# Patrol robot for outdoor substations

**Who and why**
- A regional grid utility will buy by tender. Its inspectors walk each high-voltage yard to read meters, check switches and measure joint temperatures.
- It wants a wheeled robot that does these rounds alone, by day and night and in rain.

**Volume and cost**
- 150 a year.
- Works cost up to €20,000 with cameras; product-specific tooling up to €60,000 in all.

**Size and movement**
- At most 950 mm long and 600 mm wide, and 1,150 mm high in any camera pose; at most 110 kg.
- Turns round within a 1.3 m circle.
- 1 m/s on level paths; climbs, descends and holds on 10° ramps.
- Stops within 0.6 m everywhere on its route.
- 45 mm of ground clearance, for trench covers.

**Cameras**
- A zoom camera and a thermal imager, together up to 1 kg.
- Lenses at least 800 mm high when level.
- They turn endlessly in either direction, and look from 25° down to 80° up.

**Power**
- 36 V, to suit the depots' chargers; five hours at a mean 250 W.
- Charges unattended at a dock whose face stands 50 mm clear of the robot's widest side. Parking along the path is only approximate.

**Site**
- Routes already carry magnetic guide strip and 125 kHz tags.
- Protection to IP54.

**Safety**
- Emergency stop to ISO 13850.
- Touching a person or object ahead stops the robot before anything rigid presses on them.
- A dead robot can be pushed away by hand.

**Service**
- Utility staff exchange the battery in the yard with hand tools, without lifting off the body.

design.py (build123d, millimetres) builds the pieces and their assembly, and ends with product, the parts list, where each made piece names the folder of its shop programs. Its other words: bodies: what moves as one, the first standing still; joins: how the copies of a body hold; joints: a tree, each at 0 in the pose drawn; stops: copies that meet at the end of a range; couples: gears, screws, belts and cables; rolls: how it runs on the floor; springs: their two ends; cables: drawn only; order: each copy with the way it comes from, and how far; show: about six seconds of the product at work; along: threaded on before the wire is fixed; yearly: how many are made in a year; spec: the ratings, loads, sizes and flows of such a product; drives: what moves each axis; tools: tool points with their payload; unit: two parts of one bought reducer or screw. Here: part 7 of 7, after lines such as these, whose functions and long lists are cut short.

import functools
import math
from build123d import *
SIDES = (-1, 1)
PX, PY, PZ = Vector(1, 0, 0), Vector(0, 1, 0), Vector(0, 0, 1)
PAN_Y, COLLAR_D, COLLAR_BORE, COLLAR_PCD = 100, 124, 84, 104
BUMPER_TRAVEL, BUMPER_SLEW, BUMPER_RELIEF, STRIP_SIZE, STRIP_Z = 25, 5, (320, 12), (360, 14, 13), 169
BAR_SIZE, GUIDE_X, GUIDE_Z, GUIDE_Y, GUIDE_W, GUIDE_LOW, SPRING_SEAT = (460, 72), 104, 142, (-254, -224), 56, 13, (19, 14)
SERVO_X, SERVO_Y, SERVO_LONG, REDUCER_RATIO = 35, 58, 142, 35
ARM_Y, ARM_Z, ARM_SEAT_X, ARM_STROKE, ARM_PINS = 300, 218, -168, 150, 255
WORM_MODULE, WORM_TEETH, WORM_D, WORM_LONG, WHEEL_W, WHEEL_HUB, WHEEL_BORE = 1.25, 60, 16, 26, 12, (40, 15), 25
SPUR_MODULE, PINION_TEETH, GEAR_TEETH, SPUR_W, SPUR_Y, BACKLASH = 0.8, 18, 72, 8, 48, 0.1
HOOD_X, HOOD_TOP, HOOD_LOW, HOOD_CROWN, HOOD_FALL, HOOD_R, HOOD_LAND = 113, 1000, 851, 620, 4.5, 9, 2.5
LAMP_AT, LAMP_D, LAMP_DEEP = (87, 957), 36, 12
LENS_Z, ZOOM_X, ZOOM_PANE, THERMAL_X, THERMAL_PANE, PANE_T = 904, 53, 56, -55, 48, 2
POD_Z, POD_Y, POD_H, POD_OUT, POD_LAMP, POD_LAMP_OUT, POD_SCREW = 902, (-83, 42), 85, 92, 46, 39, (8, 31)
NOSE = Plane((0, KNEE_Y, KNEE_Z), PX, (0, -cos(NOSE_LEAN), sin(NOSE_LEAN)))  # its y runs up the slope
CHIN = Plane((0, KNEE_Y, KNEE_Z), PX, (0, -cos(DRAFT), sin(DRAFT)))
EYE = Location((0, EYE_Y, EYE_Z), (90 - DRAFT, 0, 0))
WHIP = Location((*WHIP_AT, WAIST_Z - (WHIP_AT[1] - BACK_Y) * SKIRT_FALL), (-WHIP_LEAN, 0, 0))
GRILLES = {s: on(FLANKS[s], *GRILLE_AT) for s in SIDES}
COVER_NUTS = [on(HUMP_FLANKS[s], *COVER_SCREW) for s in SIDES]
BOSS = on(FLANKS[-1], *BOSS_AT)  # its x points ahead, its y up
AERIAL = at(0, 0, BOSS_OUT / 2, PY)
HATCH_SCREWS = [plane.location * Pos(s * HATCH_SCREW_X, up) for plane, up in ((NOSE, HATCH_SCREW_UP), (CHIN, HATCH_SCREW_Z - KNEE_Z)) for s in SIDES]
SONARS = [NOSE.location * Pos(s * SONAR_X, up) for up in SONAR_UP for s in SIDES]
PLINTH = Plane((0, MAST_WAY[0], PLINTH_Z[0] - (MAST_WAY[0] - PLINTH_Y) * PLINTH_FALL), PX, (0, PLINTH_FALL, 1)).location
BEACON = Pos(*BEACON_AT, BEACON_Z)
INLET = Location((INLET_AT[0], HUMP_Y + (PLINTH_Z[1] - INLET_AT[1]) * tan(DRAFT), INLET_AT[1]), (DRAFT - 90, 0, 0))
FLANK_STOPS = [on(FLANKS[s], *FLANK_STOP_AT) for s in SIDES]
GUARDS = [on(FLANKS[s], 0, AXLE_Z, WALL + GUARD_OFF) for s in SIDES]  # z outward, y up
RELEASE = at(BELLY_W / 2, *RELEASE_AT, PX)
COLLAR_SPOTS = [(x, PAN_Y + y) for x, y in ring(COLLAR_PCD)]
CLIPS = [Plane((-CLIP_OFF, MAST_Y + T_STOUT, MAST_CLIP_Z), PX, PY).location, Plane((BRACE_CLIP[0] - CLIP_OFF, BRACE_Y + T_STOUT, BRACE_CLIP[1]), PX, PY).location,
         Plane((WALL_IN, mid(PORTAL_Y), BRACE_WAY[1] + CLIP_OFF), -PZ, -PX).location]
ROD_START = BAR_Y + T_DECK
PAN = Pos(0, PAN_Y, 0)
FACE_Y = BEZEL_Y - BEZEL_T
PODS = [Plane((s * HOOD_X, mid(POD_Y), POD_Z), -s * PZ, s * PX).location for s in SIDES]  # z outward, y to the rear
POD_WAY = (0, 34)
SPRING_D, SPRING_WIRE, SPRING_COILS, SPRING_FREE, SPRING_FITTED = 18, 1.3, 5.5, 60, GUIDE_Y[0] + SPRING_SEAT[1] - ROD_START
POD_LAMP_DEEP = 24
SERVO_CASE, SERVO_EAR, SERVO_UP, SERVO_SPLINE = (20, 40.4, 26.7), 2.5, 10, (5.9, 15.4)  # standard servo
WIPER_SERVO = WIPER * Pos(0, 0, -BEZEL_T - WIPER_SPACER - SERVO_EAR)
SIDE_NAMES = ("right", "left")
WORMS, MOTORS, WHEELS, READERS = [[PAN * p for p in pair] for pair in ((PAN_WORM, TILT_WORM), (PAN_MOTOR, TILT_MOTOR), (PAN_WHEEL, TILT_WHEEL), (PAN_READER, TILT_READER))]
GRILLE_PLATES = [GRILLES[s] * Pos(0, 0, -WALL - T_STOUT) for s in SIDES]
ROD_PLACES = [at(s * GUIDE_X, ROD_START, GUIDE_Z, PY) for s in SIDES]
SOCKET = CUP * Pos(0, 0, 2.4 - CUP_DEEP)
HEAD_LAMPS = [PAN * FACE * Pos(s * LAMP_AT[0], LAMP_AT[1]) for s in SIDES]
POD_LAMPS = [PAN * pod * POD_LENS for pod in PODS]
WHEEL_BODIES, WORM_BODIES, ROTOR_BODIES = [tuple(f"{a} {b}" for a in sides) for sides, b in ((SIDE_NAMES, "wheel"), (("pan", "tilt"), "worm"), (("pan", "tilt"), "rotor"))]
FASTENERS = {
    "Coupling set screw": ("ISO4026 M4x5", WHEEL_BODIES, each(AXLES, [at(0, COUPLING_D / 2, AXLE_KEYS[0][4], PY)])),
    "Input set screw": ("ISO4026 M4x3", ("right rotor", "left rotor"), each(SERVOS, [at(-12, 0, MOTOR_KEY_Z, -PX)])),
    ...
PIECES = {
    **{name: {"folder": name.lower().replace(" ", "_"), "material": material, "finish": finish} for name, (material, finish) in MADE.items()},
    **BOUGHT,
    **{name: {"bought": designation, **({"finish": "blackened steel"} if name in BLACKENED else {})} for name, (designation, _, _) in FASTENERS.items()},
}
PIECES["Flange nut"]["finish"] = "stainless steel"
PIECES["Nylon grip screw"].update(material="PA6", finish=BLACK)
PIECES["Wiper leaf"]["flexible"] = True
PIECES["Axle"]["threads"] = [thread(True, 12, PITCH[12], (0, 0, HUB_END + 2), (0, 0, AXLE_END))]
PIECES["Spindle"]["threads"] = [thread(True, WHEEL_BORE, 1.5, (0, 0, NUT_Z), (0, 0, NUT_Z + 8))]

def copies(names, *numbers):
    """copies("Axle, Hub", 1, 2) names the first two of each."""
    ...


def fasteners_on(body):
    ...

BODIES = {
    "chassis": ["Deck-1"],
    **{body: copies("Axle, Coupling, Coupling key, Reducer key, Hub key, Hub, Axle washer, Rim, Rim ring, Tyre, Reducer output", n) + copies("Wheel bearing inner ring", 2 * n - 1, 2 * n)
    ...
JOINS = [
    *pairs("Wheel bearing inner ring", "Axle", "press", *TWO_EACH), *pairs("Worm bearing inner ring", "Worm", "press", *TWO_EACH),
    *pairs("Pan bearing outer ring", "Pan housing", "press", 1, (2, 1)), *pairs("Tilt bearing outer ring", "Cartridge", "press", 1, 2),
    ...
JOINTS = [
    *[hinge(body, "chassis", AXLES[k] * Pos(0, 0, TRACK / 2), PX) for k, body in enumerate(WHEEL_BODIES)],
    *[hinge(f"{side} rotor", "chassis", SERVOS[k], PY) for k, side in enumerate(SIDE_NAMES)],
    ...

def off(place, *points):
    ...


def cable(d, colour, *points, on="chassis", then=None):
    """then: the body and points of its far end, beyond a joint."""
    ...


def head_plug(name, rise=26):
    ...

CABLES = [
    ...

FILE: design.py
    cable(3, "orange", *off(PAN * WIPER_SERVO, (0, 22, -SERVO_CASE[2]), (0, 22, -60)), *head_plug("servo")[::-1], on="tilt"),
    *[c for k, (s, side) in enumerate(zip(SIDES, SIDE_NAMES)) for c in (
        cable(3, "red", *off(HEAD_LAMPS[k], (-3 * s, -12, -LAMP_DEEP), (-3 * s, -12, -140)), *head_plug(f"{side} lamp", 46)[::-1], on="tilt"),
        cable(3, "red", *off(POD_LAMPS[k], (0, 0, -POD_LAMP_DEEP)), *off(PAN * PODS[k], (*POD_WAY, POD_LAMP_OUT), (*POD_WAY, -30)), *head_plug(f"{side} pod")[::-1], on="tilt"))],
]


# ---------------------------------------------------------------- order of assembly


def put(names, way=None, travel=0, **more):
    return {"put": copies(names) if isinstance(names, str) else names, **({"from": [round(v, 4) for v in way], "travel": travel} if way else {}), **more}


def group(name, *steps):
    return {"group": name, "steps": list(steps)}


def bring(name, way=None, travel=0, **more):
    return put([f"@{name}"], way, travel, **more)


def normal(place):
    return Plane(place).z_dir


def fasten(name, share=0, shares=1):
    """The steps that put in a table row's fasteners, or one share of them, each along its axis."""
    designation, _, places = FASTENERS[name]
    travel, ways = float((designation.split("x") + [10])[1]) + 16, {}
    for k in range(share * len(places) // shares, (share + 1) * len(places) // shares):
        ways.setdefault(tuple(round(v, 4) for v in normal(places[k])), []).append(f"{name}-{k + 1}")
    return [put(names, way, travel) for way, names in ways.items()]


def fitting(names, nut, place, reach=32, n=1):
    """A fitting goes through its panel, and its nut on from behind."""
    return [put(copies(names, n), normal(place), reach), put(copies(nut, n), -normal(place), reach)]


def bearing(name, n):
    return copies(f"{name} bearing outer ring, {name} bearing inner ring", n)


def drive_unit(k):
    n, out = k + 1, PX * SIDES[k]
    return group(f"drive {n}",
                 put(copies("Axle block", n)), *fasten("Block dowel", k, 2), put(copies("Diamond pin", n), PZ, 32),
                 group(f"axle {n}", put(copies("Axle", n)), put(bearing("Wheel", 2 * n - 1), -out, 40), put(bearing("Wheel", 2 * n), out, 70), put(copies("Coupling key, Hub key", n), PZ, 10),
                       put(copies("Coupling", n), -out, 25), *fasten("Coupling set screw", k, 2)),
                 bring(f"axle {n}", out, 90), put(copies("Axle shim", n), out, 55), put(copies("Axle cap", n), out, 55), *fasten("Axle cap screw", k, 2), put(copies("Hub seal", n), out, 55),
                 group(f"reducer {n}", put(copies("Reducer case, Reducer output, Reducer input", n)), put(copies("Reducer key", n), PZ, 10)),
                 bring(f"reducer {n}", -out, 30), *fasten("Reducer screw", k, 2),
                 group(f"motor {n}", put(copies("Wheel motor, Wheel motor shaft", n)), put(copies("Motor key", n), -out, 10)),
                 bring(f"motor {n}", PY, 35), *fasten("Wheel motor screw", k, 2), *fasten("Input set screw", k, 2),
                 put(copies("Hub", n), out, 55), put(copies("Axle washer", n), out, 25), put(copies("Axle nut", n), out, 20))


def road_wheel(k):
    n, out = k + 1, PX * SIDES[k]
    return [group(f"wheel {n}", put(copies("Rim", n)), put(copies("Tyre", n), -out, 60), put(copies("Rim ring", n), -out, 10), *fasten("Rim ring screw", k, 2)),
            bring(f"wheel {n}", out, 70), *fasten("Rim screw", k, 2)]


def worm_unit(n):
    return group(f"worm unit {n}", put(copies("Worm carrier", n)),
                 group(f"worm {n}", put(copies("Worm", n)), put(bearing("Worm", 2 * n - 1), -PY, 10), put(bearing("Worm", 2 * n), PY, 32)), bring(f"worm {n}", PY, 80))


def gear_plate_steps(k):
    n = k + 1
    return [put(f"{('Pan', 'Tilt')[k]} gear plate"), put(copies("Axis motor, Axis motor shaft", n), -PY, 25), *fasten("Axis motor screw", k, 2),
            put(copies("Reader shim", 2 * n - 1, 2 * n), -PY, 5), put(copies("Encoder reader", n), -PY, 10), *fasten("Reader screw", k, 2),
            put(copies("Pinion", n), PY, 16), *fasten("Pinion set screw", k, 2), put(copies("Worm shim", n), -PY, 5)]


def cable_clip(k):
    return [put(copies("Cable clip", k + 1), normal(CLIPS[k]), 10), *fasten("Clip screw", k, 2), *fasten("Clip nut", k, 2)]


def wheel_unit(n):
    return group(f"worm wheel {n}", put(copies("Worm wheel", n)), put(copies("Encoder ring", n), -normal(WHEELS[n - 1]), 16))


# The pan-tilt unit is built and run on the bench.
PAN_TILT_UNIT = group(
    "pan-tilt unit",
    put("Spindle"), put("Slip ring, Slip ring rotor", -PZ, 36), *fasten("Slip ring screw"), put("Pan flange", -PZ, 12), *fasten("Spindle screw"), put("Wheel key", PY, 10),
    group("pan housing", put("Pan housing"), put(bearing("Pan", 2), -PZ, 30), put(bearing("Pan", 1), -PZ, 20), put("Pan cap", -PZ, 12), *fasten("Pan cap screw"), put("Pan seal", -PZ, 10)),
    bring("pan housing", PZ, 70),
    wheel_unit(1), bring("worm wheel 1", path=[[0, 0, 37], [0, -90, 0]]), put("Spindle nut", path=[[0, 0, 10], [0, -70, 0]]),
    worm_unit(1), bring("worm unit 1", path=[[-1.3, 0, 1.2], [-7.7, 0, 0], [0, 90, 0]]),
    group("pan gear plate", *gear_plate_steps(0)), bring("pan gear plate", PY, 85), *fasten("Carrier screw", 0, 2), put(copies("Mesh eccentric", 1, 2), PY, 14), *fasten("Gear plate screw", 0, 2),
    group("tilt drive", *gear_plate_steps(1), worm_unit(2), bring("worm unit 2", -PY, 25), *fasten("Carrier screw", 1, 2), put(copies("Cable clip", 4), -PX, 10), *fasten("Short clip screw", 1, 2),
          wheel_unit(2), bring("worm wheel 2", PZ, 12)),
    bring("tilt drive", PY, 100), put(copies("Mesh eccentric", 3, 4), PY, 14), *fasten("Gear plate screw", 1, 2),
    group("tilt shaft", put("Tilt shaft"), put(copies("Wheel key", 2), PY, 10)), bring("tilt shaft", -PX, 200), put("Tilt shim", PX, 70), put("Tilt sleeve", PX, 70),
    *[step for k, s in enumerate(SIDES) for step in (
        group(f"cartridge {k + 1}", put(copies("Cartridge", k + 1)), put(bearing("Tilt", k + 1), -s * PX, 14), put(copies("Tilt seal", k + 1), s * PX, 9), put(copies("Cartridge O-ring", k + 1), -s * PX, 10)),
        bring(f"cartridge {k + 1}", s * PX, 35))],
    *fasten("Cartridge screw"), *fasten("Grease screw"),
    # Each worm is set by its eccentrics to 0.06 of backlash where its wheel runs tightest.
    put(copies("Gear", 1, 2), PY, 16), *fasten("Gear set screw"),
    group("right cheek", put("Right cheek"), *fasten("Tilt stop pin")),
    put("Right cheek key", -PY, 8), bring("right cheek", -PX, 15), put("Cheek cap", -PX, 5), *fasten("Bonding screw"),
    group("left cheek", put("Left cheek"), put("Counterweight", -PX, 10), *fasten("Weight screw"), put("Cable sleeve", PZ, 12), put("Cheek O-ring", -PX, 5)),
    bring("left cheek", PX, 15), put("Left cheek key", PX, 14), *fasten("Cheek set screw"),
    # The head cable and the slip ring's leads are threaded with their crimped contacts bare. All nine leads are plugged in at the open front; then the lids go on.
    put("Cap O-ring", PX, 5), put("Cable cap", PX, 5), *fasten("Cable cap screw"), put("Breather", PX, 8),
    group("board plate", put("Board plate"), put(copies("Axis standoff", 1, 2, 3, 4), PY, 10)), bring("board plate", -PY, 10), *fasten("Board plate screw"), put("Axis board", -PY, 10), *fasten("Axis board screw"),
    put("Front gasket", -PY, 30), put("Front lid", -PY, 30), put("Rear gasket", PY, 20), put("Rear lid", PY, 20), *fasten("Lid screw"),
)

ORDER = [
    put("Deck"), put(copies("Deck grommet", 1, 2, 3, 4), PZ, 12), put(copies("Battery runner", 1, 2), PZ, 10), *fasten("Runner screw"),
    *[step for k in (0, 1) for step in (drive_unit(k), bring(f"drive {k + 1}", -PZ, 20))], *fasten("Block screw"),
    put(copies("Tail weight", 1, 2), PZ, 10), put(copies("Castor pad", 1, 2), -PZ, 10),
    *[put(copies("Castor plate, Castor fork, Castor wheel", n) + copies("Castor cap", 2 * n - 1, 2 * n), -PZ, 20) for n in (1, 2)],
    *[put(copies("Castor nut", k, k + 1), path=[[s * 30, 0, 0], [0, 0, -150]]) for k, s in zip((1, 3, 5, 7), SIDES * 2)], *fasten("Castor screw"),
    group("belly pan", put("Belly pan"), *fitting("Release bush, Release knob", "Release nut", RELEASE)), bring("belly pan", -PZ, 80), *fasten("Pan screw"),
    put(copies("Bumper guide", 1, 2), -PY, 40), put(copies("Guide sleeve", 1, 2, 3, 4), -PZ, 36), *fasten("Guide washer", 0, 2), *fasten("Guide screw", 0, 2),
    put(copies("Bumper switch", 1, 2), PZ, 25), put(copies("Switch nut", 1, 2), PZ, 10),
    group("bumper bar", put("Bumper bar"), put("Bumper strip", PY, 10), put(copies("Bumper rod", 1, 2), PY, 10), *fasten("Rod screw"), put(copies("Bumper spring", 1, 2), PY, 155)),
    bring("bumper bar", -PY, 125), put(copies("Rod clip", 1, 2), -normal(ROD_PLACES[0] * Rot(0, 90, 0)), 14),
    # Each collar is set so that its switch lets go after 3 mm.
    put(copies("Rod collar", 1, 2), PY, 60), *fasten("Collar set screw"),
    put(copies("Tail guide", 1, 2), PY, 25), put(copies("Guide sleeve", 5, 6, 7, 8), -PZ, 36), *fasten("Guide washer", 1, 2), *fasten("Guide screw", 1, 2),

    group("low bar", put("Low bar"), put("Track sensor, Tag reader", PZ, 110), *fasten("Floor sensor screw")), bring("low bar", -PZ, 45), *fasten("Low bar screw"),
    put(copies("Battery post", 1, 2, 3, 4), PZ, 10), *fasten("Post screw"), put(copies("Post sleeve", 1, 2, 3, 4), PZ, 65),
    put("Fuse box, Contactor, Charge relay, Converter 24 V, Converter 12 V", PZ, 20), *fasten("Unit screw"),
    put("Arm seat", PZ, 10), *fasten("Seat screw"), put("Home switch", PZ, 40), put(copies("Switch nut", 3), PZ, 32),
    *[put(copies("Buffer foot, Buffer rubber, Buffer head", n), PZ, 12) for n in (1, 2)], put("Arm saddle", PZ, 10),
    group("arm", put("Push rod case, Push rod"), put("Arm tube", PX, 165),
          group("arm plug", put("Arm plug"), put(copies("Blade", 1, 2, 3), PX, 10), *fasten("Blade screw"), *fasten("Nylon grip screw"), put(copies("Dock switch", 1, 2), PX, 27),
                put(copies("Switch nut", 4, 5), -PX, 6)), bring("arm plug", PX, 70), put("Arm pin", PY, 50)),
    bring("arm", PZ, 50), *fasten("Push rod screw"), put("Arm key", PZ, 10), put("Arm clamp", PZ, 32), put(copies("Support sleeve", 1, 2), PZ, 65), *fasten("Support washer"), *fasten("Support screw"),
    group("portal", put("Portal roof"), put("Collar", PZ, 10), *fasten("Collar screw"), put(copies("Flange stud", 1, 2, 3, 4), PZ, 20), put(copies("Portal wall", 1, 2), -PZ, 10), *fasten("Roof screw"),
          *[put(copies("Wheel driver, Tray rail", k + 1), -s * PX, 10) for k, s in enumerate(SIDES)], *fasten("Driver screw"), *fasten("Rail screw"),
          put(copies("Cable clip", 3), -PX, 10), *fasten("Short clip screw", 0, 2),
          group("brace", put("Portal brace"), put("Keeper pad", -PZ, 12), *fasten("Brace nut"), put(copies("Frame grommet", 2), -PY, 8), *cable_clip(1)), bring("brace", PY, 40), *fasten("Brace screw")),
    bring("portal", PZ, 220), *fasten("Portal block screw"), *fasten("Portal screw"), *fasten("Portal nut"),
    group("mast", put("Mast"), put("Frame grommet", -PY, 8), put("Radio", PY, 40), *fasten("Radio screw"), put("Tower plate", -PY, 10), *fasten("Tower plate screw"), *cable_clip(0),
          *[put(copies("Mast bracket", k + 1), s * PX, 10) for k, s in enumerate(SIDES)], *fasten("Mast nut"), *fasten("Mast screw")),
    bring("mast", PZ, 20), *fasten("Bracket screw"), put("Mast weight", PY, 25), *fasten("Mast weight screw"),
    group("shell", put("Shell"), put("Mast curb", normal(PLINTH), 12), put("Hatch gutter", -NOSE.z_dir, 12),
          group("hatch frame", put("Hatch frame"), *fasten("Hatch nut"), *[put(copies("Hatch spacer", k + 1), normal(place), 8) for k, place in enumerate(HATCH_SCREWS)],
                put("Hatch gasket", NOSE.z_dir, 10)), bring("hatch frame", -NOSE.z_dir, 12),
          *[put(copies(name, k + 1), -normal(place), 20) for name in ("Guard rim", "Wheel guard", "Guard flap") for k, place in enumerate(GUARDS)],
          *[step for k, (unit, names) in enumerate((("Speaker", ["Speaker"]), ("Fan", ["Filter frame", "Fan frame, Fan rotor", "Finger guard"]))) for step in (
              group(f"grille {k + 1}", put(copies("Grille plate", k + 1)), *fasten("Grille nut", k, 2), *fasten("Door nut") * k,
                    *[put(name, -normal(GRILLE_PLATES[k]), 12) for name in names], *fasten(f"{unit} screw"), *fasten(f"{unit} nut")),
              bring(f"grille {k + 1}", -normal(GRILLE_PLATES[k]), 20))], *fasten("Grille screw"),
          group("antenna boss", put("Antenna boss"), put("Rod antenna", normal(BOSS * AERIAL), 16), put("Rod antenna nut", path=[list(normal(BOSS * AERIAL) * -7), list(normal(BOSS) * -25)])),
          bring("antenna boss", normal(BOSS), 10), *fasten("Boss screw"),
          *fitting("Beacon base, Beacon dome", "Beacon nut", BEACON), *fitting("Driving camera", "Driving camera nut", EYE), *fitting("Whip base, Whip", "Whip nut", WHIP),
          *fitting("Charge inlet", "Charge inlet nut", INLET),
          *[step for k, place in enumerate(FLANK_STOPS) for step in fitting("Stop collar, Stop head", "Stop contacts", place, n=k + 2)],
          *[put(copies("Cover nut", k + 1), normal(place), 14) for k, place in enumerate(COVER_NUTS)]),
    put("Splash strip", PY, 20), put(copies("Guard seal", 1, 2, 3, 4), PZ, 40), bring("shell", PZ, 660), *fasten("Skirt screw"), put("Arm shroud", PX, 65),
    # The filter mat goes in from outside, and is changed that way.
    put("Filter mat", normal(GRILLES[1]), 25), put("Filter door", normal(GRILLES[1]), 10), *fasten("Door screw"),
    group("rear cover", put("Rear cover"), put("Tower tape", PZ, 10)), bring("rear cover", PZ, 520), *fasten("Cover screw"),
    group("tower", put("Tower"), put(copies("Tower lid nut", 1, 2, 3, 4), PY, 14),
          group("cup", put("Connector cup"), *fitting("Radio socket", "Radio socket nut", SOCKET)), bring("cup", -PX, 35), put("Stub antenna", -PX, 20)),
    bring("tower", PZ, 360), *fasten("Tower screw"),
    # The radio's coax and the switches' leads are plugged in through the tower's back, before its lid goes on.
    group("tower lid", put("Tower lid"), put("Stop collar, Stop head", PY, 16), put("Key switch", PY, 16), put("Stop contacts, Key switch contacts", -PY, 16)),
    put("Tower gasket", PY, 10), bring("tower lid", PY, 55), *fasten("Tower lid screw"),
    put("Collar curb", PZ, 70), put("Collar boot", PZ, 60), put("Pedestal seal", PZ, 60), put("Pedestal cap", PZ, 30), put("Pedestal tail", PZ, 30), put("Collar washer", PZ, 10),
    group("tray", put("Tray"), put(copies("Controller standoff", 1, 2, 3, 4), -PZ, 10), put("Computer, Inertial unit, Controller board", PZ, 10), *fasten("Computer screw"), *fasten("Controller screw")),
    bring("tray", -PY, 400), *fasten("Tray screw"),
    *[put(name, path=[[-21, 0, 0], [0, 0, 25], [0, -280, 0]]) for name in ("Tray stop", "Tray stop screw")],
    # The battery slides in under the tray, and is changed that way.
    put("Battery", -PY, 540),
    group("battery clamp", put("Battery clamp"), put("Battery pad", -PZ, 8)), bring("battery clamp", path=[[0, -82, 0], [0, 0, 48], [0, -240, 0]]),
    *[put(copies(name, 1, 2), path=[[0, 0, 60], [0, -270, 0]]) for name in ("Clamp washer", "Clamp screw")],
    group("hatch", put("Hatch"), put("Hatch pull", NOSE.z_dir, 20), *[step for k, place in enumerate(SONARS) for step in fitting("Sonar", "Sonar nut", place, n=k + 1)],
          put(copies("Cross rib") + copies("Side rib", 1, 2), -NOSE.z_dir, 25), put(copies("Cross rib", 2), -CHIN.z_dir, 10)),
    bring("hatch", NOSE.z_dir, 50), *fasten("Hatch screw"), put("Bumper", -PY, 80), put(copies("Bumper sleeve", 1, 2), -PY, 10), *fasten("Bumper screw"),
    *road_wheel(0), *road_wheel(1),
    PAN_TILT_UNIT, bring("pan-tilt unit", PZ, 35),
    *[put(copies("Flange nut", k + 1), path=[[0, 0, 13], [math.copysign(50, x), 0, 0]]) for k, (x, _) in enumerate(COLLAR_SPOTS)],
    group("head", put("Head tube"), *[put(copies("Tube grommet", k + 1), s * PX, 8) for k, s in enumerate(SIDES)], put("Cradle", -PZ, 10), *fasten("Cradle screw"), put("Head gasket", -PY, 10),
          group("bezel", put("Bezel"), put("Wiper bush", -PY, 20), put("Wiper O-ring", PY, 6), put("Wiper shaft", PY, 30), put(copies("Wiper spacer", 1, 2, 3, 4), PY, 10),
                put("Wiper servo, Wiper servo output", PY, 12), *fasten("Wiper servo screw"), *fasten("Spline set screw"),
                *[put(copies("Head lamp, Head lamp lens", n), -PY, 15) for n in (1, 2)],
                group("sled", put("Sled"), put(copies("Head standoff", 1, 2, 3, 4), -PZ, 10), put("Zoom camera, Thermal camera, Network module, Head board", PZ, 10), *fasten("Camera screw"), *fasten("Head board screw")),
                bring("sled", PY, 70), *fasten("Sled screw")),
          bring("bezel", -PY, 225), *fasten("Bezel screw"),
          group("window", put("Window plate"), put("Glass pane, Germanium pane", -PY, 5)), bring("window", -PY, 15),
          group("wiper", put("Wiper leaf"), put("Wiper arm, Wiper holder", PY, 5), *fasten("Leaf screw"), put("Wiper blade", PY, 5)), bring("wiper", -PY, 12), *fasten("Wiper set screw"),
          group("hood", put("Hood"), *[step for k, s in enumerate(SIDES) for step in (
              put(copies("Hood grommet", k + 1), s * PX, 7), put(copies("Pod", k + 1), s * PX, 10), put(copies("Pod lamp, Pod lamp lens", k + 1), normal(POD_LAMPS[k]), 28))], *fasten("Pod screw"),
                put(copies("Pod ring", 1, 2), -PY, 10), *fasten("Pod ring screw")),
          bring("hood", PZ, 150), *fasten("Hood screw"), *fasten("Floor screw")),
    # The head cable is fed through the floor as the head is set down. It and the pods' leads take their keyed housings at the open back, and are plugged in by hand.
    bring("head", PZ, 15), *fasten("Cheek screw"), put(copies("Head gasket", 2), PY, 35), put("Rear cap", PY, 35), *fasten("Rear cap screw"),
]

product = {
    "name": "Wheeled substation inspection robot",
    "yearly": 150,
    "pieces": PIECES,
    "bodies": {body: names + fasteners_on(body) * (body != "chassis") for body, names in BODIES.items()},
    "joins": JOINS,
    "joints": JOINTS,
    "stops": [{"joint": "bumper", "at": 0, "between": ["Rod clip-1", "Bumper guide-1"]}, {"joint": "bumper", "at": BUMPER_TRAVEL, "between": ["Bumper strip-1", "Deck-1"]},
              *[{"joint": "charging arm", "at": end, "between": ["Arm tube-1", "Arm key-1"]} for end in (0, ARM_STROKE)]],
    "couples": [
        *[{"follows": f"{side} rotor", "drive": f"{side} wheel", "ratio": s * REDUCER_RATIO, "between": copies("Reducer input, Reducer output", n), "unit": True} for n, (s, side) in enumerate(zip(SIDES, SIDE_NAMES), 1)],
        *[{"follows": f"{axis} worm", "drive": axis, "ratio": s * WORM_TEETH, "between": copies("Worm, Worm wheel", n)} for n, (s, axis) in enumerate(zip(SIDES, ("pan", "tilt")), 1)],
        *[{"follows": f"{axis} rotor", "drive": f"{axis} worm", "ratio": -GEAR_TEETH / PINION_TEETH, "between": copies("Pinion, Gear", n)} for n, axis in enumerate(("pan", "tilt"), 1)]],
    "rolls": {"along": [0, -1, 0], "wheels": [[f"{side} {body}", f"{piece}-{n}"] for body, piece in (("wheel", "Tyre"), ("castor", "Castor wheel")) for n, side in enumerate(SIDE_NAMES, 1)]},
    "springs": [{"copy": f"Bumper spring-{n}", "from": ["bumper", [s * GUIDE_X, ROD_START, GUIDE_Z]], "to": ["chassis", [s * GUIDE_X, ROD_START + SPRING_FITTED, GUIDE_Z]]} for n, s in enumerate(SIDES, 1)],
    "drives": [
        *[{"joint": body, "by": copies("Wheel motor, Wheel motor shaft", n), "rated": 19, "peak": 40, "speed": 514, "brake": True} for n, body in enumerate(WHEEL_BODIES, 1)],
        *[{"joint": axis, "by": copies("Axis motor, Axis motor shaft", n), "rated": 12, "peak": 24, "speed": speed, "brake": True} for n, (axis, speed) in enumerate((("pan", 60), ("tilt", 30)), 1)],
        {"joint": "wiper", "by": copies("Wiper servo, Wiper servo output"), "rated": 0.6, "peak": 2, "speed": 180},
        {"joint": "charging arm", "by": copies("Push rod case, Push rod"), "rated": 200, "peak": 250, "speed": 15}],
    "tools": [{"on": "Bezel-1", "at": [0, PAN_Y + FACE_Y, LENS_Z], "payload_kg": 0}],
    # Rails: 36 V from the battery, through the 40 A fuse and the contactor (2 x 6 mm2) to both wheel drivers (2 x 4 mm2; 8 A each, 17 A peak), which feed motors, brakes and encoders.
    # 24 V 10 A from its converter, behind the 10 A fuse, to the controller board, and there
    #   behind a 2 A fuse to both stop relays' coils, beacon and fan (MOSFETs), sonars, track sensor and tag reader (RS485), and bumper, dock and home switches (inputs);
    #   behind another 2 A fuse through the slip ring to the axis board's processor and ring encoders, and to the head board, which makes 12 V for cameras, network module and lamps;
    #   through both stop relays to the contactor's coil and the push rod's H-bridge, and behind a 5 A fuse through the slip ring to the bridges and brakes of pan and tilt and (1 A fuse) to the wiper's 5 V.
    # Pan and tilt: a shunt and a comparator limit each three-phase bridge to 4.6 A. At 0.06 N m/A, 240:1 and 37% that is 24 N m; 12 N m takes 2.3 A, and the head's weight asks 10 at most.
    # Push rod: its bridge allows 1.1 A going out and 0.4 A coming in, so that it pulls with under 75 N where the plug enters its shroud; a stall reverses it.
    # 12 V 10 A from its converter to the computer, which feeds radio (PoE), driving camera, inertial unit and speaker, and commands controller, drivers and pan-tilt unit over CAN.
    # Cameras: each has a port of the network module in the head, whose pairs pass head board, axis board and slip ring to the computer, with video, temperatures, range and focus.
    # Radio: the 5.8 GHz bridge has the stub antenna on the tower; the rod antenna serves the computer's WLAN, and the whip its 433 MHz modem for the hand control.
    # Stop: two channels, each through one contact of each button, one output of each bumper switch, a force-guided relay and one safe stop input of both drivers. The first breaks the plus
    #   and the second the minus, in cores that are screened singly, so that a crushed cable blows the fuse. Either cuts pan, tilt, wiper and push rod at once and makes the drivers brake;
    #   0.8 s later the contactor opens and the brakes fall in. The processor starts again only after the break contacts of both relays and the contactor have closed. Nothing bridges the bumper.
    # Braking: 98.5 kg, centred 136 behind the axle and 343 high. A spring brake gives 0.5 x 35 / 0.85 = 20.6 N m a wheel, or 3.29 m/s2, and a driver 20; 15.9 holds on 15 degrees,
    #   where the castors stay down to 3.76 m/s2 (3.89 on the level).
    # Speed: the inertial unit's slope sets the drivers' limit, and the creep to which the sonars slow the robot within 1 m of an obstacle: 1.14 and 0.25 m/s up to 3 degrees, 0.6 and 0.2 up to 8,
    #   0.25 and 0.12 up to 15 or with no reading. It stops within 0.5 m from each limit, and within 17 mm of the bumper's 22 from each creep. A brake 40% too strong pitches it 6 degrees at most; the low bar clears 16.
    # The key switch wakes the battery. The charge relay keeps the blades dead until a dock switch feeds its coil and the controller closes it.
    # A flat battery is charged at the inlet in the tail, which goes straight to its fused charge port. The knob under the left skirt frees both brakes without power; the drivers stay off while it is out.
    "cables": CABLES,
    "order": ORDER,
    "show": [{"move": {"roll": 400}, "seconds": 1.5}, {"move": {"pan": -86, "tilt": 30}, "seconds": 1.3}, {"light": True, "seconds": 0.3}, {"move": {"wiper": 180}, "seconds": 0.6}, {"move": {"wiper": 0}, "seconds": 0.6},
             {"move": {"pan": 60, "tilt": -25}, "seconds": 1.6}, {"move": {"pan": 0, "tilt": 0, "charging arm": ARM_STROKE}, "seconds": 1.4}],
    "spec": {"grams": 90000,
             "size": [None, None, HOOD_TOP], "volts": 36, "watts": 250, "run_hours": 5,
             "ip": 54},  # head and pan-tilt unit are sealed; the fan keeps the bay under filtered air, which leaves by the labyrinth behind the bumper and the rear cover's vents
}
